**Kick-off: linear motor module, 140 series**

Builders of small assembly and inspection machines want an axis that moves a fixture quickly, with no screw or belt to wear. We will make a single-axis linear motor actuator module for them, 1,000 a year. It is a middle-priced product.

**Performance**
- Stroke 355 mm, level use only.
- Payload 15 kg, including the customer's plate, with its centre up to 50 mm above the load face.
- Within the stroke it must reach 3 m/s with 7 kg and 2.2 m/s with 15 kg.
- Duty: one full stroke with 15 kg every second, all day.
- Position counts of 1 µm.
- If control is lost, the ends must stop the loaded carriage at 1 m/s.

**Size**
- Body 140 mm wide, our series width; at most 210 mm over everything that stands out.
- At most 640 mm long, with the load face no more than 95 mm above the bed.
- At most 12.5 kg.

**Surroundings**
- Dry hall at 25 °C. Small screws may fall from above, and someone may lean on the top with 80 N. The machine's guard keeps hands out while it runs.
- The module stands along the edge of the bed, with that side free.

**Interfaces**
- Bed: M6 from below, two rows 110 apart at 100 pitch, with 5 mm pins 400 apart; or M5 from above, rows 118 apart at 100 pitch.
- Load plate: aluminium, about 300 x 300, four M6 at 60 x 128 and two 6 mm dowels 128 apart. It may carry heat away.
- Customer's drag chain: M12 plugs, M-coded for power and A-coded for the encoder.
- Cabinet drive: 230 V mains, 350 W average, 8 A a phase for one second. It has a thermistor input, a 5 V encoder supply and 24 V for sensors.

We build automation modules. Tooling money covers a few small tools, no large ones, and two people at one bench build all our motors.

**Design reasoning**

**Thrust from a short stroke**

1. **Peak thrust.** I allow 2.4 kg for the moving parts. The carriage speeds up over half the stroke and brakes over the other half. With 15 kg that takes 17.4 × 2.2² / 0.355 = 237 N; with 7 kg it takes 9.4 × 3² / 0.355 = 238 N. Rail drag slows the start but helps the braking.

2. **Continuous thrust.** A 0.6 s stroke with 15 kg takes 17.4 × 4 × 0.355 / 0.6² = 69 N. Over a one-second cycle that is 53 N rms.

3. **Iron-core coil over one flat magnet track.** An ironless coil has no magnetic pull and no cogging. But if its field is half as strong, the coil must be twice as long, and the module grows by 96 mm to 670 mm, over the limit. The price of iron is a steady pull of about 500 N, even without power.

4. **Six teeth against eight poles.** Poles at 12 mm and teeth at 16 mm give a 96 mm core. Three teeth would give half the thrust and only about 1.6 m/s with 15 kg. Each tooth carries 222 turns of 0.5 mm wire, and two coils in series make a phase. The thrust constant is 3√2 × 444 × 0.866 × 0.85 T × 0.030 m = 41.6 N/A. That gives 94 N at 2.25 A and, with the teeth saturating, about 245 N at 8 A.

5. **Heat.** A phase has 3.5 ohms, so rated current makes 3 × 2.25² × 3.5 = 53 W cold and about 75 W hot. It leaves through core and carriage into the load plate. I estimate 130 °C in the winding. A thermistor on each phase trips at 140 °C.

**Holding a 0.7 mm gap**

6. **Two size 15 rails, 93 mm apart, with four blocks.** The coil runs between them. Pull and payload put 650 / 4 = 163 N on a block. Acceleration adds 15 × 13.6 × 0.11 / 0.06 / 2 = 187 N. Such blocks carry several kilonewtons.

7. **Extruded 6063-T6 base, 550 x 138 x 47.5.** Rail seats and track bed are milled in one set-up, because their difference in height sets the gap. Bolted plates would add joints to that chain, and a die casting needs a large tool. The near rail lies against a shoulder; the far one has 0.3 mm of room to be set parallel.

8. **Extruded 6063-T6 carriage, 120 x 140.** Apart from the screws' counterbores, its thinnest deck near the coil is 10.5 mm. Over the 93 mm between rails, 500 N bends it about 0.01 mm.

9. **Track in four segments, three of 144 and one of 96 mm.** Magnets of 30 x 9.5 x 4 sit on 5 mm steel under a 0.3 mm stainless skin. They are skewed 4° against cogging. Each then takes 11.6 mm of its 12 mm pitch, all that the gap between segments leaves. The glue lines take 0.1 of the 0.7 mm gap.

**A cover that the carriage reaches round**

10. **Fixed cover, open sides.** Bellows that fold to a sixth of the stroke would add about 80 mm and break the length limit. Instead two wings rise beside a 106 mm cover and carry the load face at 83 mm, 3 mm above it. The cover's two ribs clear the highest piece that passes under them by 2 mm.

11. **Length.** End plates 24, bumpers 35, carriage with its end pieces 138 and travel between bumpers 377 make 574 mm.

**Running out of track**

12. **Limits and bumpers.** The limits trip 3 mm outside the stroke and the bumpers meet 8 mm later. The flag is 10 mm wide, so the limit is still dark when they meet. At 1 m/s the bumpers absorb 17.4 × 1² / 2 = 8.7 J, with a knock of about 3,000 N. Tipping the end plate about its bottom edge, that loads each outer M5 screw with 3,000 × 57 / 38 = 4.5 kN. A class 8.8 screw is proof to 8.2 kN.

13. **Position.** A magnetic head with 1 µm counts runs 0.5 mm from a tape on the base's side. Three fork sensors slide in a slot below it.

**Leads that are never spliced on the stage**

14. Both leads come with M12 sockets moulded on, which enter an angle on the far wing from behind. The encoder lead crosses in a channel at the carriage's end; the 6.5 mm motor lead leaves by its own groove. The 24 V sensor leads hang down over the bed's edge.

**Making**

- Base, carriage, cover: extruded, sawn, milled, anodised. The dies are small.
- End plates and head bracket: milled 6061-T6. Stop bar: sawn.
- Channel cover, flag, socket bracket, track skins: laser-cut, and bent where needed. No press tools.
- Back irons and core keys: bright flat bar. The irons are ground flat for the gap.
- Laminations: 60,000 a year pay for a blanking die.
- Bobbins and coil case: PPS-GF40, two small moulds. Bobbins are wound off the core and pushed on, which suits one bench.
- Winding board: etched FR4.
- Bought: rails, blocks, magnets, tape, head, sensors, bumpers, sockets, wire, resin and screws.

**Assembly and service**

1. Bond the magnets to the irons in a comb jig, then the skins over the magnets.
2. Bond the core, push on the wound coils, solder the board, fit the case and pot it. Slide in the keys afterwards, so that no resin reaches their threads.
3. Screw coil unit, blocks and stop bar to the carriage.
4. Fit rails, then track, to the base. Run the carriage on from transfer rails, so that the blocks bear the pull from the start.
5. Fit socket bracket, tape, head, sockets and channel cover; then sensors, flag, end plates and bumpers.
6. Fit the cover with four screws.

Grease goes in with a bent nozzle through the side openings, with cover and load in place.

**Check against the brief**

- Stroke 355 mm: met; 361 mm between limits.
- 15 kg payload: 163 + 187 = 350 N on a block that carries several kilonewtons. Met by calculation.
- 3 m/s with 7 kg, 2.2 m/s with 15 kg: not shown; the calculated peak thrust leaves only 3 % in hand, on an estimated saturation. A field calculation must settle this, then a test; if thrust falls short, three more teeth still fit the length.
- One stroke a second: 53 N plus drag against 94 N. Thrust met by calculation; winding temperature to be tested, guide life to be worked out.
- 1 µm counts: met.
- Stop from 1 m/s: to be tested; the end screws hold by calculation.
- Width: body 140 mm; 188 mm of 210 from read head to socket bracket. Met.
- Length 574 mm, or 578 mm over the earth lug, of 640; load face 83 mm of 95: met.
- Mass: about 11 kg of 12.5 estimated; to be weighed.
- 80 N on the cover: it sags 1.4 mm of the 2 mm. Not shown to clear: about 0.6 mm is left for its own weight, bow and the twist from a lean at one edge. The twist must be calculated and the bow limited on the drawing.
- Falling screws: the track is covered, but missed at the sides, where 12.5 mm between cover and base wall lie open from above. Before release, brush strips along the cover must close this gap and let the wings through, tested with dropped screws, for their drag, and for wear at a stroke a second. The model doesn't have them yet.
- 350 W average: one stroke a second takes 17.4 × 1.18² / 2 = 12 W for the motion, a little for drag and less than 75 W of heat. Met.
- Bed (M6 rows 110 apart, M5 rows 118, both at 100 pitch; pins 400), load plate (M6 at 60 x 128, dowels 128) and plugs (M12, M- and A-coded): met.
- Cost: not costed. Price, bench hours and six tools (three extrusion dies, a blanking die, two moulds) must be settled before any tool is ordered.

**Weak spots**

- At full speed the carriage carries about 42 J, nearly five times what the bumpers are meant for. The drive must brake within the stroke. If it fails above 1 m/s, the ends aren't shown to hold: the buyer must say whether the machine needs outer stops.
- Both rails are screwed tight. A carriage 30 K warmer than the base widens by 93 × 0.000023 × 30 = 0.06 mm and loads the guides sideways, so long runs at rated thrust shorten their life. This load, and the life at 31 km a day, must be worked out before release.
- At standstill the drive must hold thrust to 70 % of the rating.
- In a knock at 1 m/s the bumpers give about 2 × 8.7 / 3,000 = 6 mm. The flag can then run past the beam, so the drive must latch the limit.
- There is no brake.
- The side openings are bare to hands; the machine's guard must keep them out.

design.py (build123d, millimetres) builds the pieces and their assembly, and ends with product, the parts list, where each made piece names the folder of its shop programs. Its other words: bodies: what moves as one, the first standing still; joins: how the copies of a body hold; joints: a tree, each at 0 in the pose drawn; stops: copies that meet at the end of a range; cables: drawn only; order: each copy with the way it comes from, and how far; show: about six seconds of the product at work; stands: false if it is held, hung or bolted down; mounted: what a wall, door or bench holds; edge: stands at a table's edge; in_place: wound, tied or threaded where it sits; carries: the load of its use; yearly: how many are made in a year; spec: the ratings, loads, sizes and flows of such a product; drives: what moves each axis; tools: tool points with their payload. Part 1 of 2:

FILE: design.py
"""Linear motor stage, 140 wide, 355 stroke: an iron-core coil over a flat magnet track, on two profile rails under a fixed cover."""

import math

from build123d import *


# Fasteners
PITCH = {3: 0.5, 4: 0.7, 5: 0.8, 6: 1.0}  # ISO metric coarse
CLEAR = {3: 3.4, 4: 4.5, 5: 5.5}  # ISO 273 medium
CBORE = {4: 8, 5: 10}
LEAD_IN = 0.3  # chamfer at the mouth of tapped and reamed holes
DOWEL_D, DOWEL_L, DOWEL_DEPTH, DOWEL_PLAY = 5, 16, 9, 0.5
DOWEL_HOLE_D, DOWEL_VENT_D = 5.2, 4.2  # in the end plate: play for the holes' pitch, and a step that keeps the dowel in

# Base. The extruding dies round the corners of base, cover and carriage to R0.4; they stand sharp here
BASE_L, BASE_W, BASE_H = 550, 138, 47.5
BASE_WALL, BASE_EDGE = 3.5, 0.8
FLOOR_Z, TROUGH_W, SEAT_Z = 13, 59, 26
BED_W, RELIEF, SHOULDER_H = 52, 0.5, 2  # raised track bed and rail shoulders
SEAT_PLAY = 0.3  # room to set the far rail parallel to the near one
SLOT_Z, SLOT_MOUTH, SLOT_LIP, SLOT_H, SLOT_DEPTH = 7.5, 3.4, 2, 5.7, 6  # T-slot for ISO 4032 M3 nuts, too low for them to turn
FOOT_PITCH, FOOT_ROW_Y, FOOT_TAP_DEPTH = 100, 55, 12  # M6 for the machine bed
FOOT_TAPS = [(FOOT_PITCH * i, y) for i in range(-2, 3) for y in (-FOOT_ROW_Y, FOOT_ROW_Y)]
MOUNT_ROW_Y, MOUNT_CBORE_D, MOUNT_CBORE_DEPTH = 59, 9.5, 6  # or ISO 4762 M5 from above, driven through the side openings
MOUNT_HOLES = [(FOOT_PITCH * (i + 0.5), y) for i in range(-3, 3) for y in (-MOUNT_ROW_Y, MOUNT_ROW_Y)]
LOCATE_X, LOCATE_D, LOCATE_DEPTH, LOCATE_SLOT = 200, 5, 8, 7  # 5 H7 hole and slot underneath

# Guides: size 15 low-profile rail (EGR15U) and ball block (EGH15CA)
GUIDE_X, GUIDE_L = -5, 528  # rails and magnet track lie over the same stretch
RAIL_Y, RAIL_W, RAIL_H, RAIL_PITCH, RAIL_HOLES = 46.5, 15, 12.5, 60, 9
RAIL_CBORE_D, RAIL_CBORE_DEPTH, RAIL_TAP_DEPTH = 7.5, 5.3, 11
BLOCK_L, BLOCK_BODY_L, BLOCK_W, BLOCK_H, BLOCK_LIFT = 56.8, 39.8, 34, 24, 4.5
BLOCK_X, BLOCK_HOLES, BLOCK_TAP_DEPTH = 30, 26, 6
NIPPLE_Z, CAP_SCREW_Y, CAP_SCREW_Z = 18, 13.5, 9.5  # on the blocks' end caps; a bent nozzle reaches the outer nipples through the side openings
RAIL_XS = [RAIL_PITCH * (i - (RAIL_HOLES - 1) / 2) for i in range(RAIL_HOLES)]
RAIL_TAPS = [(GUIDE_X + x, y) for y in (-RAIL_Y, RAIL_Y) for x in RAIL_XS]
SHOULDER_Y = RAIL_Y - RAIL_W / 2
BLOCKS = [(x, y) for y in (-RAIL_Y, RAIL_Y) for x in (-BLOCK_X, BLOCK_X)]
BLOCK_SCREWS = [(x + i * BLOCK_HOLES / 2, y + j * BLOCK_HOLES / 2) for x, y in BLOCKS for i in (-1, 1) for j in (-1, 1)]

# Cover
COVER_W, COVER_FLAT_W, COVER_TOP, COVER_EAVE, COVER_LIP_Z = 106, 85, 80, 75.2, 68
COVER_WALL, COVER_PLAY = 2.5, 0.4
COVER_SEAT_Z, COVER_RIB_W, COVER_RIB_FLARE = 72, 12, 2  # two ribs take the screws
COVER_SCREW_X, COVER_SCREW_Y, COVER_CBORE_DEPTH, COVER_TAP_DEPTH = 280, 24.5, 4.5, 10

# End plate: its outer face is x = 0
END_T, END_W, END_SHOULDER_Z, END_NECK_R, END_CORNER = 12, 140, 48, 5, 1.5
END_PROUD, END_LIP = 0.5, 1.5  # a lip stands round the end of the cover
END_LEDGE_Z = COVER_LIP_Z - 1
END_SEAT_W, END_SEAT_R = 94, 3  # the cover's seat
NOTCH_DEPTH, NOTCH_H = 7, 6  # lets the nuts into the T-slot
NOTCH_R = 1.5  # left by the cutter
GRIP_W, GRIP_H, GRIP_Z, GRIP_R, GRIP_DEPTH, GRIP_CHAMFER = 70, 35, 33.5, 5, 10, 1
END_SCREWS = [(55, 16.5), (30, 6.5), (-30, 6.5), (-55, 16.5)]
END_CBORE_DEPTH, END_TAP_DEPTH = 5.5, 12
SMALL_HOLE_BESIDE, SMALL_HOLE_ABOVE = 10.5, 5  # from each screw; two take dowels, two are tapped for an earth lug
END_SMALL_HOLES = [(y - SMALL_HOLE_BESIDE, z + SMALL_HOLE_ABOVE) for y, z in END_SCREWS]
END_DOWELS, END_EARTH_TAPS, EARTH_TAP_DEPTH = END_SMALL_HOLES[0::2], END_SMALL_HOLES[1::2], 8
BUMPER_Y, BUMPER_Z, BUMPER_D, BUMPER_TIP_D, BUMPER_L, BUMPER_STUD = 25, 57, 20, 17, 15, 8
LONG_BUMPER_L = 20  # the pair at the near end
END_X = BASE_L / 2 + END_T
COVER_L = 2 * (END_X - END_LIP - COVER_PLAY)

# Magnet track
POLE, TRACK_PITCH, TRACK_ROW_Y = 12, 48, 20
LONG_TRACK, SHORT_TRACK, TRACK_PLAY = 144, 96, 0.4
IRON_W, IRON_T = 50, 5
TRACK_DOWEL_D, TRACK_DOWEL_L, TRACK_DOWEL_DEPTH, TRACK_DOWEL_HOLE_D = 4, 10, 6, 4.1  # both in the near row, so a segment fits one way round only
MAGNET_L, MAGNET_W, MAGNET_T, SKEW = 30, 9.5, 4, 4  # a comb jig, pinned in the iron's dowel holes, holds the magnets until their glue has cured
SKIN_T, SKIN_R, SKIN_W, SKIN_H = 0.3, 0.3, 32, 3.8
AIR_GAP = 0.7  # the two glue lines take 0.1 of it; they have no thickness here
TRACK_START = GUIDE_X - GUIDE_L / 2
LONG_TRACK_XS = [TRACK_START + LONG_TRACK * (i + 0.5) for i in range(3)]
SHORT_TRACK_X = TRACK_START + GUIDE_L - SHORT_TRACK / 2
SEGMENT_PLACES = [*[(x, LONG_TRACK) for x in LONG_TRACK_XS], (SHORT_TRACK_X, SHORT_TRACK)]
MAGNET_XS = [TRACK_START + POLE * (i + 0.5) for i in range(GUIDE_L // POLE)]
MAGNET_Z = FLOOR_Z + IRON_T
SKIN_Z = MAGNET_Z + MAGNET_T

# Coil unit: six teeth against eight poles; the tooth tips are z = 0
TEETH, TOOTH_W, TOOTH_H, CORE_H = 6, 6.5, 24, 34
TOOTH_PITCH = 4 * POLE / 3
LAMINATIONS, LAMINATION_T, LAMINATION_R = 60, 0.5, 0.3
CORE_L, CORE_W = TEETH * TOOTH_PITCH, LAMINATIONS * LAMINATION_T
STACK_ROOM = CORE_W + 0.6  # the stack is built to within half a lamination
TOOTH_XS = [TOOTH_PITCH * (i - (TEETH - 1) / 2) for i in range(TEETH)]
KEY_XS, KEY_SCREW_Y = (TOOTH_XS[1], TOOTH_XS[-2]), 8
KEY_W, KEY_FOOT_H, KEY_NECK_W, KEY_H, KEY_SINK, KEY_PLAY = 11, 3.2, 7, 5.5, 0.3, 0.3
KEY_Y0, KEY_Y1, KEY_Z = 0.2 - CORE_W / 2, CORE_W / 2 + 3.8, CORE_H - KEY_SINK - KEY_H  # the long end is tapped for the earth lug
KEY_TAP_DEPTH = 6
CASE_L, CASE_W, CASE_Y, CASE_H, CASE_WALL, CASE_FLOOR, CASE_R, CASE_ROOT_R = 101, 51, 2.5, 26.5, 1.5, 1.2, 3, 0.5
WINDOW_PLAY = 0.15  # six windows in the floor locate the case on the teeth; it stops on the insulators, flush with the tips
RESIN_Z = CASE_H - 0.5  # under the T-slots; the keys slide in over the rim once the resin has cured
SLEEVE_T, SLEEVE_H, SLEEVE_PLAY, SLEEVE_R, DRAFT = 0.8, TOOTH_H - CASE_FLOOR, 0.1, 0.3, 0.5
BARREL_W, BARREL_L, BARREL_R, SLEEVE_ROOT_R = 8.5, 32.4, SLEEVE_R + SLEEVE_T, 0.25
WIRE_D, COATED_WIRE_D, LAYERS, COIL_H, WRAP_T = 0.5, 0.566, 6, 21, 0.13  # IEC 60317 grade 2 wire, at its largest
COIL_BUILD = LAYERS * COATED_WIRE_D  # with no layer nested; the wrapped coils then still stand 0.45 apart
COIL_W, COIL_L, COIL_R = BARREL_W + 2 * COIL_BUILD, BARREL_L + 2 * COIL_BUILD, BARREL_R + COIL_BUILD
FLANGE_W, FLANGE_L, FLANGE_R = COIL_W + 2 * WRAP_T, COIL_L + 2 * WRAP_T, COIL_R + WRAP_T
BOARD_L, BOARD_H, BOARD_T, BOARD_R, BOARD_Y = 93, 23.5, 1.2, 1, 24.7  # BOARD_Y is its outer face; heights on it count from the case's floor
POST_W, POST_H, POST_Y = 3, 4, 22.7  # each coil's ends are wound on two pins, between their posts and the board
PIN_X, PIN_H, PIN_D, PIN_L, PIN_DEPTH, PIN_GRIP, PIN_PAD_D = 3.5, 2.5, 1.2, 5, 2.2, 0.05, 1.6
TAIL_H = POST_H + 0.8  # where a coil's ends leave its wrap
PTC_W, PTC_T, PTC_L, PTC_FOOT_H, PTC_PAD_X, PTC_PAD_D = 5, 3, 10, 6, 1.8, 0.6  # a sleeved thermistor lies on one coil of each phase
PTC_XS = TOOTH_XS[:3]
PHASE_PAD_XS, PHASE_PAD_H, LEAD_PAD_D = (11.5, 27.5, 35.5), 16.5, 1.15
THERMAL_PAD_XS, THERMAL_PAD_H = (-18, -14), 20.2  # 6 clear of all copper that carries a phase
COIL_X, COIL_Z = 2, SKIN_Z + SKIN_T + AIR_GAP
TURNS = LAYERS * int(COIL_H / COATED_WIRE_D)
WINDING_FACTOR, GAP_TESLA, RATED_AMPS, PEAK_AMPS, COIL_OHMS = 0.866, 0.85, 2.25, 8, 1.76
SATURATION = 0.735  # share of the thrust that the teeth still pass at peak current
NEWTONS_AN_AMP = 3 * math.sqrt(2) * (TURNS * TEETH / 3) * WINDING_FACTOR * GAP_TESLA * CORE_W / 1000
MAGNET_PULL, PAYLOAD_KG = 500, 15
KNOCK = 3000  # newtons on two bumpers when the loaded carriage meets them at 1 m/s; from higher speeds the drive must brake within the stroke

# Carriage: heights count from the underside of the base
CARRIAGE_X = -150
CARRIAGE_L, CARRIAGE_W, CARRIAGE_Z = 120, 140, SEAT_Z + BLOCK_H
WING_T, WING_TOP, WEB_TOP = 12, 83, 61.5
DECK_W, DECK_FOOT_W, DECK_TOP = 82, 88, 69.5
CORE_SEAT_W, CORE_SEAT_Z = STACK_ROOM, COIL_Z + CORE_H
BLOCK_SCREW_Z, COIL_SCREW_Z = 61.2, 64
RIB_Y, RIB_W, RIB_H = RAIL_Y - BLOCK_W / 2, 2.5, 2  # the near blocks lie against this rib
COIL_SCREWS = [(COIL_X + x, y) for x in KEY_XS for y in (-KEY_SCREW_Y, KEY_SCREW_Y)]
WING_Y = (CARRIAGE_W - WING_T) / 2
LOAD_TAP_X, LOAD_TAP_DEPTH = 30, 12  # load face: four M6, 60 x 128
LOAD_TAPS = [(x, y) for y in (-WING_Y, WING_Y) for x in (-LOAD_TAP_X, LOAD_TAP_X)]
LOAD_DOWELS, LOAD_DOWEL_D, LOAD_DOWEL_DEPTH = [(0, -WING_Y), (0, WING_Y)], 6, 10  # 6 H7
SIDE_M4 = [(x, 68) for x in (-43, -18, 18, 43)]
SIDE_M3 = [(x, z) for x in (-52, 52) for z in (70.5, 77.5)]
SIDE_M4_DEPTH, SIDE_M3_DEPTH, SMALL_TAP_DEPTH = 9, WING_T + 1, 7.5
CHANNEL_W, CHANNEL_TOP = 11, 59
CHANNEL_Y, CHANNEL_R, CHANNEL_NECK = 35, 4, 4.5  # between its mouths it narrows to a groove, so that solid metal backs the cover at the bumpers
LID_T, LID_SCREW_Z, LID_CSK_D = 3, 64.5, 6.8
STOP_T, STOP_L, STOP_H = 15, 70, 20  # bar on the far end: the blocks stay on their rails even if the bumpers are crushed flat
STOP_SCREW_YS, STOP_SCREW_Z, STOP_CBORE_DEPTH, STOP_TAP_DEPTH = (-8, 8), 63.5, 4.5, 11

# Leads
MOTOR_LEAD_D, ENCODER_LEAD_D, CORE_D, PTC_LEAD_D = 6.5, 4, 1.3, 0.6
MOTOR_BEND_R, ENCODER_BEND_R, CORE_BEND_R = 20, 13, 4.2
GROOVE_W, GROOVE_X = 7, -BLOCK_X  # the motor lead's own way out, between the screws of a far block, which closes it
BAY_X0, BAY_X1, BAY_Y0, BAY_Y1, BAY_R = GROOVE_X - GROOVE_W / 2, 41, CORE_W / 2, 29, 4  # over the board: room for the lead's cores and the earth lug
ENCODER_LEAD_X = (ENCODER_LEAD_D - CARRIAGE_L) / 2
PAD_T, PAD_H, PAD_L, PAD_Y = 10, 8, 20, -49  # foam that presses the encoder lead against the channel's cover, squeezed 30 % behind it
GROMMET_D, GROMMET_L, GROMMET_Y, GROMMET_SQUEEZE = 9, 6, 40, 0.25
CORE_Y = BOARD_Y + 0.8  # the lead's cores run down the board's outer face
LEAD_Z = CHANNEL_TOP - GROMMET_D / 2

# Encoder
TAPE_W, TAPE_T, TAPE_Z = 10, 1.5, 40
TAPE_LAND_Z = 33  # from here up the base's sides are milled with the rail seats, which keeps the head's gap even
HEAD_L, HEAD_W, HEAD_H, HEAD_GAP, HEAD_X = 40, 14, 10, 0.5, -1
HEAD_OUTLET_D, HEAD_OUTLET_L = 8, 1.5
HEAD_SCREW_X, HEAD_CBORE_DEPTH = 16, 3
SHELF_L, SHELF_W, SHELF_T, SHELF_Z = 44, 14.5, 5.5, 45.5
SHELF_REBATE_W, SHELF_REBATE_H = 1.5, 2  # clears the tape at any height that the slots allow
TAB_L, TAB_T, TAB_TOP, BRACKET_EDGE = 20, 6, 65.5, 0.5
BRACKET_SCREWS, BRACKET_SLOT = [(0, 60), (10, 60)], 7.4
HEAD_Y = -(BASE_W / 2 + TAPE_T + HEAD_GAP + HEAD_W / 2)

# Limit and home sensors, and their flag
SENSOR_XS = (-159, -131, 212)
SENSOR_T, SENSOR_W, SENSOR_H, SENSOR_DROP = 6.4, 13.6, 18.4, 3
SENSOR_GAP, SENSOR_GAP_DEPTH = 5, 8.5
BEAM_W, BEAM_H, BEAM_DOWN, LAMP_D, SENSOR_EDGE, SENSOR_RECESS = 1, 2.4, 2.4, 1.6, 0.4, 0.3  # a window in each arm, and a signal lamp
EAR_L, EAR_T, EAR_H, EAR_HOLE_X = 26, 3, 6.5, 9.5
SENSOR_LEAD_D, SENSOR_LEAD_L = 2.4, 10
SENSOR_Y = -(BASE_W + SENSOR_W) / 2
FLAG_T, FLAG_R, FLAG_X, FLAG_W, FLAG_BLADE_W = 1, 1, 30, 18.5, 10
FLAG_TOP, FLAG_HEAD_H, FLAG_STEP_Z, FLAG_TIP_Z = 68, 10.3, 56, 17  # anywhere in its slots the tip clears the forks' floor and covers the beam
FLAG_SCREWS, FLAG_SLOT = [(FLAG_X - 5, 63), (FLAG_X + 5, 63)], 6.4
FLAG_REACH = -SENSOR_Y - CARRIAGE_W / 2 + FLAG_T / 2

# Socket bracket on the far wing; the three side holes ahead of it are left for the end of the user's drag chain
PLUG_T, PLUG_R, PLUG_X0, PLUG_X1 = 3, 3, -24, 36
PLUG_BOTTOM, PLUG_TOP, PLUG_REACH, PLUG_TIP_TOP, PLUG_TAPER_FROM = 16.5, 74, 33, 63, 8
PLUG_CLEAR, PLUG_CLEAR_R = 8, 2  # under the carriage the leg stands this far out, clear of the base
PLUG_OUT, PLUG_ZS, PLUG_SCREWS = MOTOR_BEND_R, (LEAD_Z, LEAD_Z - 25), SIDE_M4[1:3]
PLUG_Y = CARRIAGE_W / 2 + PLUG_OUT
SOCKET_THREAD_D, SOCKET_THREAD_L, SOCKET_NUT_H = 16, 8, 3  # M16 x 1.5, the panel thread of M12 connectors
SOCKET_FLAT, SOCKET_PLAY, SOCKET_BACK_L = 7, 0.1, 28  # the flat keeps a socket from turning
LUG_T, LUG_L, LUG_BARREL_R, EARTH_WASHER_T = 0.8, 14, 1.7, 0.5

STROKE = 355
NEAR_STOP = -(BASE_L / 2 - LONG_BUMPER_L) + CARRIAGE_L / 2 + LID_T - CARRIAGE_X
FAR_STOP = BASE_L / 2 - BUMPER_L - STOP_T - CARRIAGE_L / 2 - CARRIAGE_X
NEAR_LIMIT = SENSOR_XS[0] + FLAG_BLADE_W / 2 - FLAG_X - CARRIAGE_X
FAR_LIMIT = SENSOR_XS[2] - FLAG_BLADE_W / 2 - FLAG_X - CARRIAGE_X
STROKE_START, STROKE_END = (NEAR_LIMIT + FAR_LIMIT - STROKE) / 2, (NEAR_LIMIT + FAR_LIMIT + STROKE) / 2

ON_Z = (Align.CENTER, Align.CENTER, Align.MIN)
UNDER_Z = (Align.CENTER, Align.CENTER, Align.MAX)
UP, DOWN, NEAR, FAR, BACK, AHEAD = (0, 0, 1), (0, 0, -1), (0, -1, 0), (0, 1, 0), (-1, 0, 0), (1, 0, 0)


def facing(way, *point):
    """A place on a face whose outward normal is way."""
    return Plane(point, x_dir=FAR if way in (BACK, AHEAD) else AHEAD, z_dir=way).location


def mirrored(half):
    """A symmetric outline from its half on the positive side."""
    return half + [(-u, v) for u, v in reversed(half)]


def drill_depth(d, depth):
    """Full-diameter depth of the core hole under a blind thread."""
    return depth + 2 * PITCH[d]


def tap(d, depth=None):
    """Tapped holes at the current locations; through if no depth is given."""
    CounterSinkHole(d / 2, d / 2 + LEAD_IN, depth, 90)
    if depth:
        Hole((d - PITCH[d]) / 2, drill_depth(d, depth))


def ream(d, depth=None):
    """H7 holes at the current locations; through if no depth is given."""
    CounterSinkHole(d / 2, d / 2 + LEAD_IN, depth, 90)
    if depth:
        Hole(d / 2 - 0.1, depth + 0.6)


def track_holes(length):
    return [(TRACK_PITCH * (i + 0.5) - length / 2, y) for y in (-TRACK_ROW_Y, TRACK_ROW_Y) for i in range(length // TRACK_PITCH)]


def track_dowel_holes(length):
    return [(side * (length / 2 - POLE), -TRACK_ROW_Y) for side in (-1, 1)]


TRACK_TAPS = [(GUIDE_X + x, y) for x, y in track_holes(GUIDE_L)]
TRACK_DOWELS = [(middle + x, y) for middle, length in SEGMENT_PLACES for x, y in track_dowel_holes(length)]


def base_outline(stock=0):
    """The base's section; with stock on underside, track bed, rail seats and tape lands it is the extrusion."""
    side, inner = BASE_W / 2, BASE_W / 2 - BASE_WALL
    shoulder, seat_end = SHOULDER_Y + stock, SHOULDER_Y + RAIL_W
    lip, back = side - SLOT_LIP, side - SLOT_DEPTH
    land = [(side, TAPE_LAND_Z - stock), (side + stock, TAPE_LAND_Z)] if stock else []
    return mirrored([
        (side - BASE_EDGE - stock, -stock), (side, BASE_EDGE),
        (side, SLOT_Z - SLOT_MOUTH / 2), (lip, SLOT_Z - SLOT_MOUTH / 2), (lip, SLOT_Z - SLOT_H / 2), (back, SLOT_Z - SLOT_H / 2),
        (back, SLOT_Z + SLOT_H / 2), (lip, SLOT_Z + SLOT_H / 2), (lip, SLOT_Z + SLOT_MOUTH / 2), (side, SLOT_Z + SLOT_MOUTH / 2),
        *land, (side + stock, BASE_H - BASE_EDGE - stock), (side - BASE_EDGE, BASE_H), (inner, BASE_H),
        (inner, SEAT_Z - RELIEF), (seat_end, SEAT_Z - RELIEF), (seat_end, SEAT_Z + stock),
        (shoulder, SEAT_Z + stock), (shoulder, SEAT_Z + SHOULDER_H), (TROUGH_W / 2, SEAT_Z + SHOULDER_H),
        (TROUGH_W / 2, FLOOR_Z - RELIEF), (BED_W / 2, FLOOR_Z - RELIEF), (BED_W / 2, FLOOR_Z + stock),
    ])


def end_holes(holes):
    """Where an end plate's holes meet the two ends of the base: (outward normal, x, y, z)."""
    return [(way, way[0] * BASE_L / 2, -way[0] * y, z) for way in (BACK, AHEAD) for y, z in holes]


def make_base():
    with BuildPart() as base:
        with BuildSketch(Plane.YZ):
            Polygon(*base_outline(), align=None)
        extrude(amount=BASE_L / 2, both=True)
        with Locations((0, RAIL_Y - SEAT_PLAY, SEAT_Z)):
            Box(BASE_L, RAIL_W, SHOULDER_H, align=ON_Z, mode=Mode.SUBTRACT)
        with Locations(*[(x, y, SEAT_Z) for x, y in RAIL_TAPS]):
            tap(4, RAIL_TAP_DEPTH)
        with Locations(*[(x, y, FLOOR_Z) for x, y in TRACK_TAPS]):
            tap(4)
        with Locations(*[(x, y, FLOOR_Z) for x, y in TRACK_DOWELS]):
            ream(TRACK_DOWEL_D, TRACK_DOWEL_DEPTH)
        with Locations(*[(x, y, SEAT_Z - RELIEF) for x, y in MOUNT_HOLES]):
            CounterBoreHole(CLEAR[5] / 2, MOUNT_CBORE_D / 2, MOUNT_CBORE_DEPTH)
        with Locations(*[facing(DOWN, x, y, 0) for x, y in FOOT_TAPS]):
            tap(6, FOOT_TAP_DEPTH)
        with Locations(facing(DOWN, LOCATE_X, 0, 0)):
            ream(LOCATE_D, LOCATE_DEPTH)
        with BuildSketch(), Locations((-LOCATE_X, 0)):
            SlotOverall(LOCATE_SLOT, LOCATE_D)
        extrude(amount=LOCATE_DEPTH, mode=Mode.SUBTRACT)
        with Locations(*[facing(*hole) for hole in end_holes(END_SCREWS)]):
            tap(5, END_TAP_DEPTH)
        with Locations(*[facing(*hole) for hole in end_holes(END_DOWELS)]):
            CounterSinkHole(DOWEL_D / 2, DOWEL_D / 2 + LEAD_IN, DOWEL_DEPTH + DOWEL_PLAY, 90)
    return base.part


def end_plate_outline():
    """Corners (y, z, radius) of the end plate."""
    side, neck, notch = END_W / 2, COVER_W / 2 + END_PROUD, END_W / 2 - NOTCH_DEPTH
    half = [
        (side - END_CORNER, 0, 0), (side, END_CORNER, 0),
        (side, SLOT_Z - NOTCH_H / 2, 0), (notch, SLOT_Z - NOTCH_H / 2, NOTCH_R), (notch, SLOT_Z + NOTCH_H / 2, NOTCH_R), (side, SLOT_Z + NOTCH_H / 2, 0),
        (side, END_SHOULDER_Z, 0), (neck, END_SHOULDER_Z, END_NECK_R), (neck, COVER_EAVE + END_PROUD, 0), (COVER_FLAT_W / 2, COVER_TOP + END_PROUD, 0),
    ]
    return half + [(-y, z, r) for y, z, r in reversed(half)]


def make_end_plate():
    corners = end_plate_outline()
    with BuildPart() as plate:
        with BuildSketch(Plane.YZ) as outline:
            Polygon(*[(y, z) for y, z, r in corners], align=None)
            for y, z, r in corners:
                if r:
                    fillet(outline.vertices().sort_by_distance((y, z, 0))[0], r)
        extrude(amount=END_T)
        with Locations((END_LIP + END_T / 2, 0, COVER_SEAT_Z)):  # rebate for the cover
            Box(END_T, END_W, COVER_TOP, align=ON_Z, mode=Mode.SUBTRACT)
        with BuildSketch(Plane.XY.offset(END_LEDGE_Z)), Locations(*[(END_LIP + END_T, side * (END_SEAT_W / 2 + END_T)) for side in (-1, 1)]):
            RectangleRounded(2 * END_T, 2 * END_T, END_SEAT_R)
        extrude(amount=COVER_SEAT_Z - END_LEDGE_Z, mode=Mode.SUBTRACT)
        with BuildSketch(Plane.YZ), Locations((0, GRIP_Z)):
            RectangleRounded(GRIP_W, GRIP_H, GRIP_R)
        extrude(amount=GRIP_DEPTH, mode=Mode.SUBTRACT)
        chamfer(plate.faces().sort_by(Axis.X)[0].inner_wires()[0].edges(), GRIP_CHAMFER)
        with Locations(*[facing(BACK, 0, y, z) for y, z in END_SCREWS]):
            CounterBoreHole(CLEAR[5] / 2, CBORE[5] / 2, END_CBORE_DEPTH)
        with Locations(*[facing(AHEAD, END_T, y, z) for y, z in END_DOWELS]):
            CounterSinkHole(DOWEL_HOLE_D / 2, DOWEL_HOLE_D / 2 + LEAD_IN, DOWEL_L - DOWEL_DEPTH + DOWEL_PLAY, 90)
            Hole(DOWEL_VENT_D / 2)
        with Locations(*[facing(BACK, 0, y, z) for y, z in END_EARTH_TAPS]):
            tap(4, EARTH_TAP_DEPTH)
        with Locations(*[facing(way, x, y, BUMPER_Z) for way, x in ((BACK, 0), (AHEAD, END_T)) for y in (-BUMPER_Y, BUMPER_Y)]):
            tap(5)
        with Locations(*[(END_X - COVER_SCREW_X, y, COVER_SEAT_Z) for y in (-COVER_SCREW_Y, COVER_SCREW_Y)]):
            tap(4, COVER_TAP_DEPTH)
    return plate.part


def cover_outline():
    side, flat, under = COVER_W / 2, COVER_FLAT_W / 2, COVER_TOP - COVER_WALL
    inner, outer = COVER_SCREW_Y - COVER_RIB_W / 2, COVER_SCREW_Y + COVER_RIB_W / 2
    return mirrored([
        (inner - COVER_RIB_FLARE, under), (inner, COVER_SEAT_Z), (outer, COVER_SEAT_Z), (outer + COVER_RIB_FLARE, under),
        (flat - 0.5, under), (side - COVER_WALL, COVER_EAVE - 1.6), (side - COVER_WALL, COVER_LIP_Z),
        (side, COVER_LIP_Z), (side, COVER_EAVE), (flat, COVER_TOP),
    ])


COVER_SCREWS = [(x, y) for x in (-COVER_SCREW_X, COVER_SCREW_X) for y in (-COVER_SCREW_Y, COVER_SCREW_Y)]


def make_cover():
    with BuildPart() as cover:
        with BuildSketch(Plane.YZ):
            Polygon(*cover_outline(), align=None)
        extrude(amount=COVER_L / 2, both=True)
        with Locations(*[(x, y, COVER_TOP) for x, y in COVER_SCREWS]):
            CounterBoreHole(CLEAR[4] / 2, CBORE[4] / 2, COVER_CBORE_DEPTH)
    return cover.part


def carriage_outline(stock=0, top=WING_TOP):
    """The carriage's section; with stock underneath and on the tops and outsides of the wings it is the extrusion."""
    side, wing = CARRIAGE_W / 2 + stock, CARRIAGE_W / 2 - WING_T
    return mirrored([
        (side, CARRIAGE_Z - stock), (side, top + stock), (wing, top + stock), (wing, WEB_TOP), (DECK_FOOT_W / 2, WEB_TOP), (DECK_W / 2, DECK_TOP),
    ])


def make_carriage():
    end, side = -CARRIAGE_L / 2, CARRIAGE_W / 2
    with BuildPart() as carriage:
        with BuildSketch(Plane.YZ):
            Polygon(*carriage_outline(), align=None)
        extrude(amount=CARRIAGE_L / 2, both=True)
        with Locations((0, 0, CORE_SEAT_Z)):
            Box(CARRIAGE_L, CORE_SEAT_W, CORE_SEAT_Z - CARRIAGE_Z, align=UNDER_Z, mode=Mode.SUBTRACT)
        chamfer(carriage.edges().filter_by(Axis.X).group_by(Axis.Z)[0].sort_by(Axis.Y)[1:3], LEAD_IN)
        with Locations((0, RIB_W / 2 - RIB_Y, CARRIAGE_Z)):
            Box(CARRIAGE_L, RIB_W, RIB_H, align=UNDER_Z)
        with BuildSketch(Plane.XY.offset(CARRIAGE_Z)):
            with Locations((BAY_X0, BAY_Y0)):
                RectangleRounded(BAY_X1 - BAY_X0, BAY_Y1 - BAY_Y0, BAY_R, align=(Align.MIN, Align.MIN))
            with Locations((GROOVE_X, BAY_Y0 + BAY_R)):
                Rectangle(GROOVE_W, side, align=(Align.CENTER, Align.MIN))
            with Locations((GROOVE_X, GROMMET_Y + GROMMET_L / 2)):  # the grommet is caught in this pocket
                SlotCenterToCenter(GROMMET_L, GROMMET_D, rotation=90)
            with Locations((end, -side), (end, side)):  # the channel's two mouths
                RectangleRounded(2 * CHANNEL_W, 2 * (side - CHANNEL_Y), CHANNEL_R)
        extrude(amount=CHANNEL_TOP - CARRIAGE_Z, dir=UP, mode=Mode.SUBTRACT)
        with Locations((end + CHANNEL_NECK / 2, 0, LEAD_Z)):
            Box(CHANNEL_NECK, CARRIAGE_W, CHANNEL_NECK, mode=Mode.SUBTRACT)
        with Locations(*[(x, y, WING_TOP) for x, y in BLOCK_SCREWS]):  # the outer rows scallop the wings
            CounterBoreHole(CLEAR[4] / 2, CBORE[4] / 2, WING_TOP - BLOCK_SCREW_Z)
        with Locations(*[(x, y, DECK_TOP) for x, y in COIL_SCREWS]):
            CounterBoreHole(CLEAR[4] / 2, CBORE[4] / 2, DECK_TOP - COIL_SCREW_Z)
        with Locations(*[(x, y, WING_TOP) for x, y in LOAD_TAPS]):
            tap(6, LOAD_TAP_DEPTH)
        with Locations(*[(x, y, WING_TOP) for x, y in LOAD_DOWELS]):
            ream(LOAD_DOWEL_D, LOAD_DOWEL_DEPTH)
        for way in (NEAR, FAR):
            with Locations(*[facing(way, x, way[1] * side, z) for x, z in SIDE_M4]):
                tap(4, SIDE_M4_DEPTH)
            with Locations(*[facing(way, x, way[1] * side, z) for x, z in SIDE_M3]):
                tap(3, SIDE_M3_DEPTH)
        with Locations(*[facing(AHEAD, -end, y, STOP_SCREW_Z) for y in STOP_SCREW_YS]):
            tap(4, STOP_TAP_DEPTH)
        with Locations(*[facing(NEAR, x, -side, z) for x, z in BRACKET_SCREWS + FLAG_SCREWS]):
            tap(3, SMALL_TAP_DEPTH)
        with Locations(*[facing(BACK, end, y, LID_SCREW_Z) for y in (-WING_Y, WING_Y)]):
            tap(3, SMALL_TAP_DEPTH)
    return carriage.part


def make_channel_cover():
    with BuildPart() as lid:
        with BuildSketch(Plane.YZ):
            Polygon(*carriage_outline(top=DECK_TOP), align=None)
        extrude(amount=LID_T, dir=AHEAD)
        with Locations(*[facing(BACK, 0, y, LID_SCREW_Z) for y in (-WING_Y, WING_Y)]):
            CounterSinkHole(CLEAR[3] / 2, LID_CSK_D / 2, counter_sink_angle=90)
    return lid.part


def make_stop_bar():
    """Its back, which lies on the carriage's far end, is x = 0."""
    with BuildPart() as bar:
        with Locations((0, 0, CARRIAGE_Z)):
            Box(STOP_T, STOP_L, STOP_H, align=(Align.MIN, Align.CENTER, Align.MIN))
        with Locations(*[facing(AHEAD, STOP_T, y, STOP_SCREW_Z) for y in STOP_SCREW_YS]):
            CounterBoreHole(CLEAR[4] / 2, CBORE[4] / 2, STOP_CBORE_DEPTH)
    return bar.part


TAB_X = sum(x for x, z in BRACKET_SCREWS) / 2
HEAD_SCREWS = [(HEAD_X + x, HEAD_Y + CARRIAGE_W / 2) for x in (-HEAD_SCREW_X, HEAD_SCREW_X)]


def make_head_bracket():
    """Its back, which lies on the wing, is y = 0."""
    in_front = (Align.CENTER, Align.MAX, Align.MIN)
    with BuildPart() as bracket:
        with Locations((0, 0, SHELF_Z)):
            Box(SHELF_L, SHELF_W, SHELF_T, align=in_front)
        with Locations((TAB_X, 0, SHELF_Z)):
            Box(TAB_L, TAB_T, TAB_TOP - SHELF_Z, align=in_front)
        chamfer([e for e in bracket.edges().filter_by(Axis.Z) if e.center().Y < 0], BRACKET_EDGE)
        with Locations((0, 0, SHELF_Z)):
            Box(SHELF_L, SHELF_REBATE_W, SHELF_REBATE_H, align=in_front, mode=Mode.SUBTRACT)
        with BuildSketch(Plane.XZ), Locations(*BRACKET_SCREWS):
            SlotOverall(BRACKET_SLOT, CLEAR[3], rotation=90)
        extrude(amount=TAB_T, mode=Mode.SUBTRACT)
        with Locations(*[facing(DOWN, x, y, SHELF_Z) for x, y in HEAD_SCREWS]):
            tap(3)
    return bracket.part


def bent_strip(plane, corners, radius, thickness):
    """The section of a bent sheet from the corners of its middle line."""
    with BuildSketch(plane) as strip:
        with BuildLine():
            FilletPolyline(*corners, radius=radius + thickness / 2)
        trace(line_width=thickness)
    return strip.sketch


def make_flag():
    """Its back, which lies on the wing, is y = 0."""
    head, step, blade = -FLAG_T / 2, FLAG_STEP_Z - FLAG_T / 2, -FLAG_REACH + FLAG_T / 2
    section = bent_strip(Plane.YZ, [(head, FLAG_TOP), (head, step), (blade, step), (blade, FLAG_TIP_Z)], FLAG_R, FLAG_T)
    with BuildPart() as flag:
        extrude(section, amount=FLAG_BLADE_W / 2, both=True)
        with BuildSketch(Plane.XZ), Locations((0, FLAG_TOP - FLAG_HEAD_H / 2)):
            RectangleRounded(FLAG_W, FLAG_HEAD_H, FLAG_R)
        extrude(amount=FLAG_T)
        with BuildSketch(Plane.XZ), Locations(*[(x - FLAG_X, z) for x, z in FLAG_SCREWS]):
            SlotOverall(FLAG_SLOT, CLEAR[3], rotation=90)
        extrude(amount=FLAG_T, mode=Mode.SUBTRACT)
    return flag.part


def socket_section(play=0):
    """The panel thread with its flat, which looks down."""
    with BuildSketch() as section:
        Circle(SOCKET_THREAD_D / 2 + play)
        with Locations((0, -SOCKET_FLAT - play)):
            Rectangle(SOCKET_THREAD_D, SOCKET_THREAD_D, align=(Align.CENTER, Align.MAX), mode=Mode.SUBTRACT)
    return section.sketch


def make_socket_bracket():
    """Its back, which lies on the wing, is y = 0; the sockets go into its leg from behind, with their leads on."""
    leg, foot = PLUG_X1 - PLUG_T / 2, PLUG_T / 2
    section = bent_strip(Plane.XY.offset(PLUG_BOTTOM), [(PLUG_X0, foot), (leg, foot), (leg, PLUG_REACH)], PLUG_R, PLUG_T)
    hole = socket_section(SOCKET_PLAY)
    with BuildPart() as bracket:
        extrude(section, amount=PLUG_TOP - PLUG_BOTTOM, dir=UP)
        with BuildSketch(Plane.YZ):
            Polygon((PLUG_TAPER_FROM, PLUG_TOP), (PLUG_REACH, PLUG_TIP_TOP), (PLUG_REACH, PLUG_TOP), align=None)
            RectangleRounded(2 * PLUG_CLEAR, CARRIAGE_Z, PLUG_CLEAR_R, align=(Align.CENTER, Align.MIN))
            with Locations(*[(PLUG_OUT, z) for z in PLUG_ZS]):
                add(hole)
        extrude(amount=PLUG_X1, both=True, mode=Mode.SUBTRACT)
        with Locations(*[facing(NEAR, x, 0, z) for x, z in PLUG_SCREWS]):
            Hole(CLEAR[4] / 2)
    return bracket.part


def back_iron(length):
    with BuildPart() as iron:
        Box(length - TRACK_PLAY, IRON_W, IRON_T, align=ON_Z)
        with Locations(*track_holes(length)):
            Hole(CLEAR[4] / 2)
        with Locations(*[facing(DOWN, x, y, 0) for x, y in track_dowel_holes(length)]):
            ream(TRACK_DOWEL_HOLE_D)
    return iron.part


def make_long_back_iron():
    return back_iron(LONG_TRACK)


def make_short_back_iron():
    return back_iron(SHORT_TRACK)


def track_skin(length):
    """Its inside lies on the magnets at z = 0."""
    leg, top, tip = (SKIN_W - SKIN_T) / 2, SKIN_T / 2, SKIN_T - SKIN_H
    section = bent_strip(Plane.YZ, [(-leg, tip), (-leg, top), (leg, top), (leg, tip)], SKIN_R, SKIN_T)
    with BuildPart() as skin:
        extrude(section, amount=(length - TRACK_PLAY) / 2, both=True)
    return skin.part


def make_long_track_skin():
    return track_skin(LONG_TRACK)


def make_short_track_skin():
    return track_skin(SHORT_TRACK)


def lamination_outline():
    """Six teeth under a yoke with two T-slots for the keys."""
    end, neck, foot = CORE_L / 2, (KEY_NECK_W + KEY_PLAY) / 2, KEY_W / 2 + KEY_PLAY
    floor, lip = KEY_Z - KEY_PLAY, KEY_Z + KEY_FOOT_H
    tooth = [(-TOOTH_W / 2, TOOTH_H), (-TOOTH_W / 2, 0), (TOOTH_W / 2, 0), (TOOTH_W / 2, TOOTH_H)]
    slot = mirrored([(neck, CORE_H), (neck, lip), (foot, lip), (foot, floor)])
    return [
        (-end, TOOTH_H), *[(x + u, v) for x in TOOTH_XS for u, v in tooth], (end, TOOTH_H),
        (end, CORE_H), *[(x + u, v) for x in reversed(KEY_XS) for u, v in slot], (-end, CORE_H),
    ]


def make_lamination():
    with BuildPart() as lamination:
        with BuildSketch() as outline:
            Polygon(*lamination_outline(), align=None)
            fillet(outline.vertices(), LAMINATION_R)
        extrude(amount=LAMINATION_T)
    return lamination.part


def make_core_key():
    along_y = (Align.CENTER, Align.MIN, Align.MIN)
    with BuildPart() as key:
        with Locations((0, KEY_Y0, 0)):
            Box(KEY_W, KEY_Y1 - KEY_Y0, KEY_FOOT_H, align=along_y)
            Box(KEY_NECK_W, KEY_Y1 - KEY_Y0, KEY_H, align=along_y)
        with Locations(*[(0, y, KEY_H) for y in (-KEY_SCREW_Y, KEY_SCREW_Y)]):
            tap(4)
        with Locations(facing(FAR, 0, KEY_Y1, KEY_H / 2)):
            tap(3, KEY_TAP_DEPTH)
    return key.part


def tapered(length, width, radius, z0, z1, y=0):
    """Two sections of a rounded box that widens by the draft from z0 to z1."""
    grow = abs(z1 - z0) * math.tan(math.radians(DRAFT))
    sections = []
    for z, more in ((z0, 0), (z1, grow)):
        with BuildSketch(Plane.XY.offset(z)) as section, Locations((0, y)):
            RectangleRounded(length + 2 * more, width + 2 * more, radius + more)
        sections.append(section.sketch)
    return sections


SLEEVE_BORE = (TOOTH_W + 2 * SLEEVE_PLAY, STACK_ROOM, SLEEVE_R)
CASE_INSIDE = (CASE_L - 2 * CASE_WALL, CASE_W - 2 * CASE_WALL, CASE_R - CASE_WALL)


def make_tooth_insulator():
    """A bobbin with two flanges: one lies against the yoke at z = 0, the other carries the pins' posts and a ledge that stops the board."""
    middle, outward = -SLEEVE_H / 2, (Align.CENTER, Align.MIN, Align.MIN)
    edge, half = FLANGE_W / 2, SLEEVE_H / 2 - SLEEVE_T
    waist = half - edge * math.tan(math.radians(DRAFT))
    with BuildPart() as insulator:
        with BuildSketch():
            RectangleRounded(FLANGE_W, FLANGE_L, FLANGE_R)
        extrude(amount=-SLEEVE_H)
        with BuildSketch(Plane.XZ), Locations((0, middle)):  # room for the coil
            Polygon((0, -waist), (edge, -half), (edge, half), (0, waist), (-edge, half), (-edge, -half), align=None)
        extrude(amount=FLANGE_L, both=True, mode=Mode.SUBTRACT)
        with BuildSketch():
            RectangleRounded(BARREL_W, BARREL_L, BARREL_R)
        extrude(amount=-SLEEVE_H)
        fillet([e for e in insulator.edges(Select.NEW) if abs(e.center().Z - middle) < half], SLEEVE_ROOT_R)
        with Locations((0, BARREL_L / 2, -SLEEVE_H)):
            Box(2 * PIN_X + POST_W, BOARD_Y - BOARD_T - BARREL_L / 2, SLEEVE_T, align=outward)
        with Locations(*[(x, FLANGE_L / 2, -SLEEVE_H) for x in (-PIN_X, PIN_X)]):
            Box(POST_W, POST_Y - FLANGE_L / 2, POST_H, align=outward)
        with Locations(*[facing(FAR, x, POST_Y, PIN_H - SLEEVE_H) for x in (-PIN_X, PIN_X)]):
            Hole((PIN_D - PIN_GRIP) / 2, PIN_DEPTH)
        for z in (0, -SLEEVE_H):
            loft(tapered(*SLEEVE_BORE, middle, z), mode=Mode.SUBTRACT)
    return insulator.part


def case_room():
    """The inside of the coil case, down through the teeth's windows in its floor."""
    with BuildPart() as room:
        loft(tapered(*CASE_INSIDE, CASE_FLOOR, CASE_H, CASE_Y))
        fillet(room.faces().sort_by(Axis.Z)[0].edges(), CASE_ROOT_R)
        with BuildSketch(), Locations(*[(x, 0) for x in TOOTH_XS]):
            RectangleRounded(TOOTH_W + 2 * WINDOW_PLAY, STACK_ROOM, SLEEVE_R)
        extrude(amount=CASE_FLOOR)
    return room.part


def make_coil_case():
    room = case_room()
    with BuildPart() as case:
        loft(tapered(CASE_L, CASE_W, CASE_R, 0, CASE_H, CASE_Y))
        add(room, mode=Mode.SUBTRACT)
    return case.part


PIN_PADS = [(x + i * PIN_X, PIN_H) for x in TOOTH_XS for i in (-1, 1)]
PTC_PADS = [(x + i * PTC_PAD_X, THERMAL_PAD_H) for x in PTC_XS for i in (-1, 1)]
LEAD_PADS = [(x, THERMAL_PAD_H) for x in THERMAL_PAD_XS] + [(x, PHASE_PAD_H) for x in PHASE_PAD_XS]


def make_winding_board():
    with BuildPart() as board:
        with BuildSketch():
            RectangleRounded(BOARD_L, BOARD_H, BOARD_R, align=(Align.CENTER, Align.MIN))
        extrude(amount=BOARD_T)
        for pads, d in ((PIN_PADS, PIN_PAD_D), (PTC_PADS, PTC_PAD_D), (LEAD_PADS, LEAD_PAD_D)):
            with Locations(*pads):
                Hole(d / 2)
    return board.part


# Bought pieces


def make_winding():
    """Its middle is z = 0."""
    with BuildPart() as winding:
        with BuildSketch():
            RectangleRounded(COIL_W, COIL_L, COIL_R)
            RectangleRounded(BARREL_W, BARREL_L, BARREL_R, mode=Mode.SUBTRACT)
        extrude(amount=COIL_H / 2, both=True)
        fillet([e for face in winding.faces().filter_by(Plane.XY) for e in face.inner_wires()[0].edges()], WIRE_D / 2)
    return winding.part


def make_coil_wrap():
    """One lap of tape round a winding, so that two layers part neighbouring phases."""
    with BuildPart() as wrap:
        with BuildSketch():
            RectangleRounded(FLANGE_W, FLANGE_L, FLANGE_R)
            RectangleRounded(COIL_W, COIL_L, COIL_R, mode=Mode.SUBTRACT)
        extrude(amount=COIL_H / 2, both=True)
        with Locations(*[facing(FAR, x, FLANGE_L / 2, TAIL_H - SLEEVE_H / 2) for x in (-PIN_X, PIN_X)]):
            Hole(WIRE_D, COIL_BUILD)
    return wrap.part


def make_terminal_pin():
    with BuildPart() as pin:
        Cylinder(PIN_D / 2, PIN_L, align=ON_Z)
        chamfer(pin.edges().filter_by(GeomType.CIRCLE), 0.2)
    return pin.part


def make_thermistor():
    """The bead in its sleeve; it lies on the coil at y = 0."""
    with BuildPart() as thermistor:
        with BuildSketch():
            RectangleRounded(PTC_W, PTC_T, 1, align=(Align.CENTER, Align.MIN))
        extrude(amount=PTC_L)
    return thermistor.part


def make_potting():
    """The resin is poured under vacuum, with a strip of tape under the case's windows. It fills the case round core, coils, board and the lead's cores."""
    # It also runs between the coils, round pins and wires and into the insulators; those films are left empty
    room, outward = case_room(), (Align.CENTER, Align.MIN, Align.MIN)
    with BuildPart() as potting:
        add(room)
        with Locations((0, CASE_Y, CASE_FLOOR)):
            Box(CASE_L, CASE_W, RESIN_Z - CASE_FLOOR, align=ON_Z, mode=Mode.INTERSECT)
        with Locations((0, 0, TOOTH_H)):
            Box(CORE_L, CORE_W, CORE_H, align=ON_Z, mode=Mode.SUBTRACT)
            Box(CORE_L, FLANGE_L, SLEEVE_H, align=UNDER_Z, mode=Mode.SUBTRACT)
        with Locations((0, BOARD_Y - BOARD_T, CASE_FLOOR)):
            Box(BOARD_L, BOARD_T, BOARD_H, align=outward, mode=Mode.SUBTRACT)
        with Locations(*[(x, 0, CASE_FLOOR) for x in TOOTH_XS]):
            Box(2 * PIN_X + POST_W, POST_Y - PIN_DEPTH + PIN_L, TAIL_H + WIRE_D, align=outward, mode=Mode.SUBTRACT)
        with Locations(*[(x, 0, CASE_FLOOR + PTC_FOOT_H) for x in PTC_XS]):
            Box(PTC_W, BOARD_Y, THERMAL_PAD_H + PTC_LEAD_D - PTC_FOOT_H, align=outward, mode=Mode.SUBTRACT)
        with Locations(*[(x, BOARD_Y, CASE_FLOOR + z - CORE_D) for x, z in LEAD_PADS]):
            Box(2 * CORE_D, 2 * (CORE_Y - BOARD_Y), CASE_H, align=outward, mode=Mode.SUBTRACT)
    return potting.part


def make_magnet():
    with BuildPart() as magnet:
        Box(MAGNET_W, MAGNET_L, MAGNET_T, align=ON_Z)
    return magnet.part


def rail_outline(play=0):
    side, waist, top = RAIL_W / 2 + play, RAIL_W / 2 - 1.8 + play, RAIL_H + play
    return mirrored([(side, 0), (side, 3.5), (waist, 5.3), (waist, 7.2), (side, 9), (side, top - 1.5), (side - 1.5, top)])


def make_rail():
    with BuildPart() as rail:
        with BuildSketch(Plane.YZ):
            Polygon(*rail_outline(), align=None)
        extrude(amount=GUIDE_L / 2, both=True)
        with Locations(*[(x, 0, RAIL_H) for x in RAIL_XS]):
            CounterBoreHole(CLEAR[4] / 2, RAIL_CBORE_D / 2, RAIL_CBORE_DEPTH)
    return rail.part


def make_ball_block():
    """Steel body between two end caps with wipers and flush cup nipples; z = 0 is the rail's seat."""
    with BuildPart() as block:
        with Locations((0, 0, BLOCK_LIFT)):
            Box(BLOCK_BODY_L, BLOCK_W, BLOCK_H - BLOCK_LIFT, align=ON_Z)
            Box(BLOCK_L, BLOCK_W - 0.6, BLOCK_H - BLOCK_LIFT - 0.6, align=ON_Z)
        with BuildSketch(Plane.YZ):
            Polygon(*rail_outline(0.05), align=None)
        extrude(amount=BLOCK_L, both=True, mode=Mode.SUBTRACT)
        with Locations((0, 0, BLOCK_H)), GridLocations(BLOCK_HOLES, BLOCK_HOLES, 2, 2):
            Hole(2, BLOCK_TAP_DEPTH)
        for way in (BACK, AHEAD):
            with Locations(facing(way, way[0] * BLOCK_L / 2, 0, NIPPLE_Z)):
                CounterBoreHole(0.75, 2.5, 0.8, 4)
            with Locations(facing(way, way[0] * (BLOCK_L / 2 - 0.8), 0, NIPPLE_Z)):
                CounterSinkHole(0.75, 2, 3, 120)
            with Locations(*[facing(way, way[0] * BLOCK_L / 2, y, CAP_SCREW_Z) for y in (-CAP_SCREW_Y, CAP_SCREW_Y)]):
                CounterBoreHole(0.8, 2.2, 0.6, 2)
    return block.part


def make_scale_tape():
    with BuildPart() as tape:
        Box(BASE_L, TAPE_T, TAPE_W, align=(Align.CENTER, Align.MAX, Align.CENTER))
    return tape.part

def make_read_head():
    """It hangs under the shelf at z = 0."""
    with BuildPart() as head:
        Box(HEAD_L, HEAD_W, HEAD_H, align=UNDER_Z)
        chamfer(head.edges().filter_by(Axis.Z), BRACKET_EDGE)
        with Locations(facing(BACK, -HEAD_L / 2, 0, -HEAD_H / 2)):
            Cylinder(HEAD_OUTLET_D / 2, HEAD_OUTLET_L, align=ON_Z)
        with Locations(facing(BACK, -HEAD_L / 2 - HEAD_OUTLET_L, 0, -HEAD_H / 2)):
            Hole(ENCODER_LEAD_D / 2 + 0.2, HEAD_OUTLET_L)
        with Locations(*[facing(DOWN, x, 0, -HEAD_H) for x in (-HEAD_SCREW_X, HEAD_SCREW_X)]):
            CounterBoreHole(CLEAR[3] / 2, 3, HEAD_CBORE_DEPTH)
    return head.part


def make_photo_sensor():
    """T-shaped fork sensor; its ears lie on the base at y = 0, their holes at z = 0."""
    in_front, top = (Align.CENTER, Align.MAX, Align.MIN), SENSOR_H - SENSOR_DROP
    with BuildPart() as sensor:
        with Locations((0, 0, -SENSOR_DROP)):
            Box(SENSOR_T, SENSOR_W, SENSOR_H, align=in_front)
        chamfer(sensor.faces().sort_by(Axis.Z)[-1].edges().filter_by(Axis.Y), 1)
        chamfer(sensor.faces().sort_by(Axis.Y)[0].edges(), SENSOR_EDGE)
        with Locations((0, -SENSOR_W / 2, top)):
            Box(SENSOR_T, SENSOR_GAP, SENSOR_GAP_DEPTH, align=UNDER_Z, mode=Mode.SUBTRACT)
        with Locations((0, -SENSOR_W / 2, top - BEAM_DOWN)):
            Box(BEAM_W, SENSOR_GAP + 2 * SENSOR_RECESS, BEAM_H, mode=Mode.SUBTRACT)
        with Locations(facing(NEAR, 0, -SENSOR_W, top - BEAM_DOWN)):
            Hole(LAMP_D / 2, SENSOR_RECESS)
        with BuildSketch(Plane.XZ):
            with Locations((0, EAR_H / 2 - SENSOR_DROP)):
                RectangleRounded(EAR_L, EAR_H, 1)
            with Locations((-EAR_HOLE_X, 0), (EAR_HOLE_X, 0)):
                Circle(1.6, mode=Mode.SUBTRACT)
        extrude(amount=EAR_T)
    return sensor.part


def buffer(length):
    with BuildPart() as bumper:
        Cone(BUMPER_D / 2, BUMPER_TIP_D / 2, length, align=ON_Z)
        fillet(bumper.edges().sort_by(Axis.Z)[-1], 1)
        Cylinder(2.5, BUMPER_STUD, align=UNDER_Z)
    return bumper.part


def hexagon(across_flats, z=0):
    with BuildSketch(Plane.XY.offset(z)) as sketch:
        RegularPolygon(across_flats / 2, 6, major_radius=False)
    return sketch.sketch


def socket(pins):
    """M12 panel plug with a coding key, moulded on to its lead; its flange lies on the panel's back at z = 0."""
    section = socket_section()
    with BuildPart() as plug:
        extrude(hexagon(18), amount=-4)
        with Locations((0, 0, -4)):
            Cone(5, 7.5, SOCKET_BACK_L - 4, align=UNDER_Z)
        extrude(section, amount=SOCKET_THREAD_L)
        Cylinder(6, 19, align=ON_Z)
        with BuildSketch(Plane.XY.offset(19)):
            Circle(4.7)
            with PolarLocations(2.7, pins):
                Circle(0.45, mode=Mode.SUBTRACT)
            with Locations((0, 4.5)):
                Rectangle(1.4, 1.6, mode=Mode.SUBTRACT)
        extrude(amount=-8, mode=Mode.SUBTRACT)
    return plug.part


def make_grommet():
    with BuildPart() as grommet:
        Cylinder(GROMMET_D / 2 + GROMMET_SQUEEZE, GROMMET_L, align=ON_Z)
        Hole(MOTOR_LEAD_D / 2)
    return grommet.part


def make_lead_pad():
    """Its sticky back is x = 0; the lead dents its face."""
    with BuildPart() as pad:
        Box(PAD_T, PAD_L, PAD_H, align=(Align.MAX, Align.CENTER, Align.CENTER))
        with Locations(facing(FAR, ENCODER_LEAD_D / 2 - CHANNEL_W, 0, 0)):
            Hole(ENCODER_LEAD_D / 2)
    return pad.part


def serrated_washer(d):
    with BuildPart() as washer:
        Cylinder(d, EARTH_WASHER_T, align=ON_Z)  # pressed flat and without its teeth
        Hole(d / 2 + 0.15)
    return washer.part


def ring_lug(d):
    with BuildPart() as lug:
        Cylinder(d, LUG_T, align=ON_Z)
        Box(LUG_L, 3, LUG_T, align=(Align.MIN, Align.CENTER, Align.MIN))
        with Locations(facing(BACK, LUG_L, 0, LUG_BARREL_R)):
            Cylinder(LUG_BARREL_R, 6, align=ON_Z)
        Hole(d / 2 + 0.15)
    return lug.part


def screw(d, length, head_d, head_h, key, shape):
    """Socket screw: the head bears at z = 0; a countersunk one has its top there."""
    with BuildPart() as part:
        Cylinder(d / 2, length, align=UNDER_Z)
        if shape == "cap":
            Cylinder(head_d / 2, head_h, align=ON_Z)
            chamfer(part.edges().sort_by(Axis.Z)[-1], d / 10)
        elif shape == "button":
            Cylinder(head_d / 2, head_h, align=ON_Z)
            fillet(part.edges().sort_by(Axis.Z)[-1], 0.8 * head_h)
        else:
            Cone(d / 2, head_d / 2, head_h, align=UNDER_Z)
        extrude(hexagon(key, part.part.bounding_box().max.Z), amount=-0.55 * head_h, mode=Mode.SUBTRACT)
    return part.part


def cap_screw(d, length):
    return screw(d, length, {3: 5.5, 4: 7, 5: 8.5}[d], d, {3: 2.5, 4: 3, 5: 4}[d], "cap")


def button_screw(d, length):
    return screw(d, length, 1.9 * d, 0.55 * d, {3: 2, 4: 2.5}[d], "button")


def nut(d, across_flats, height):
    with BuildPart() as part:
        extrude(hexagon(across_flats), amount=height)
        Hole(d / 2)
    return part.part


def dowel_pin(d, length):
    with BuildPart() as dowel:
        Cylinder(d / 2, length, align=ON_Z)
        chamfer(dowel.edges().filter_by(GeomType.CIRCLE), 0.4)
    return dowel.part


if __name__ == "__main__":
    carriage = Pos(CARRIAGE_X, 0, 0)
    coil = carriage * Pos(COIL_X, 0, COIL_Z)
    ends = [Pos(-END_X, 0, 0), Pos(END_X, 0, 0) * Rot(0, 0, 180)]
    near_wing, far_wing = carriage * Pos(0, -CARRIAGE_W / 2, 0), carriage * Pos(0, CARRIAGE_W / 2, 0)
    lid = carriage * Pos(-CARRIAGE_L / 2 - LID_T, 0, 0)
    ears = [x + u for x in SENSOR_XS for u in (-EAR_HOLE_X, EAR_HOLE_X)]
    stop = carriage * Pos(CARRIAGE_L / 2, 0, 0)
    core_earth = coil * facing(FAR, KEY_XS[1], KEY_Y1, KEY_Z + KEY_H / 2) * Rot(0, 0, 180)
    frame_earth = ends[1] * facing(BACK, 0, *END_EARTH_TAPS[0]) * Rot(0, 0, 180)

    end_plate, rail, block, magnet, sensor = make_end_plate(), make_rail(), make_ball_block(), make_magnet(), make_photo_sensor()
    long_iron, long_skin, lamination, key = make_long_back_iron(), make_long_track_skin(), make_lamination(), make_core_key()
    insulator, winding, wrap, pin, thermistor = make_tooth_insulator(), make_winding(), make_coil_wrap(), make_terminal_pin(), make_thermistor()
    bumper, long_bumper, dowel, track_dowel = buffer(BUMPER_L), buffer(LONG_BUMPER_L), dowel_pin(DOWEL_D, DOWEL_L), dowel_pin(TRACK_DOWEL_D, TRACK_DOWEL_L)
    m3x12, m4x12, m4x16, m4x20, m5x16 = cap_screw(3, 12), cap_screw(4, 12), cap_screw(4, 16), cap_screw(4, 20), cap_screw(5, 16)
    m3x6, m3x8, m3x12_button, m4x8 = button_screw(3, 6), button_screw(3, 8), button_screw(3, 12), button_screw(4, 8)
    m3x8_flat, slot_nut, socket_nut = screw(3, 8, 6.72, 1.86, 2, "flat"), nut(3, 5.5, 2.4), nut(SOCKET_THREAD_D, 19, SOCKET_NUT_H)

    assembly = Compound(children=[
        make_base(),  # Base-1
        *[end * end_plate for end in ends],  # End plate
        make_cover(),  # Cover-1
        *[Pos(GUIDE_X, y, SEAT_Z) * rail for y in (-RAIL_Y, RAIL_Y)],  # Rail
        *[Pos(x, y, SEAT_Z + RAIL_H - RAIL_CBORE_DEPTH) * m4x16 for x, y in RAIL_TAPS],  # Rail screw
        *[Pos(x, y, FLOOR_Z - TRACK_DOWEL_DEPTH) * track_dowel for x, y in TRACK_DOWELS],  # Track dowel
        *[Pos(x, 0, FLOOR_Z) * long_iron for x in LONG_TRACK_XS],  # Long back iron
        Pos(SHORT_TRACK_X, 0, FLOOR_Z) * make_short_back_iron(),  # Short back iron-1
        *[Pos(x, 0, MAGNET_Z) * Rot(0, 0, SKEW) * magnet for x in MAGNET_XS[0::2]],  # North magnet
        *[Pos(x, 0, MAGNET_Z) * Rot(0, 0, SKEW) * magnet for x in MAGNET_XS[1::2]],  # South magnet
        *[Pos(x, 0, SKIN_Z) * long_skin for x in LONG_TRACK_XS],  # Long track skin
        Pos(SHORT_TRACK_X, 0, SKIN_Z) * make_short_track_skin(),  # Short track skin-1
        *[Pos(x, y, MAGNET_Z) * m4x12 for x, y in TRACK_TAPS],  # Track screw
        *[end * facing(BACK, END_T + DOWEL_DEPTH, y, z) * dowel for end in ends for y, z in END_DOWELS],  # Dowel
        *[end * facing(BACK, END_CBORE_DEPTH, y, z) * m5x16 for end in ends for y, z in END_SCREWS],  # End screw
        *[ends[0] * facing(AHEAD, END_T, y, BUMPER_Z) * long_bumper for y in (-BUMPER_Y, BUMPER_Y)],  # Long bumper
        *[ends[1] * facing(AHEAD, END_T, y, BUMPER_Z) * bumper for y in (-BUMPER_Y, BUMPER_Y)],  # Bumper
        *[Pos(x, y, COVER_TOP - COVER_CBORE_DEPTH) * m4x12 for x, y in COVER_SCREWS],  # Cover screw
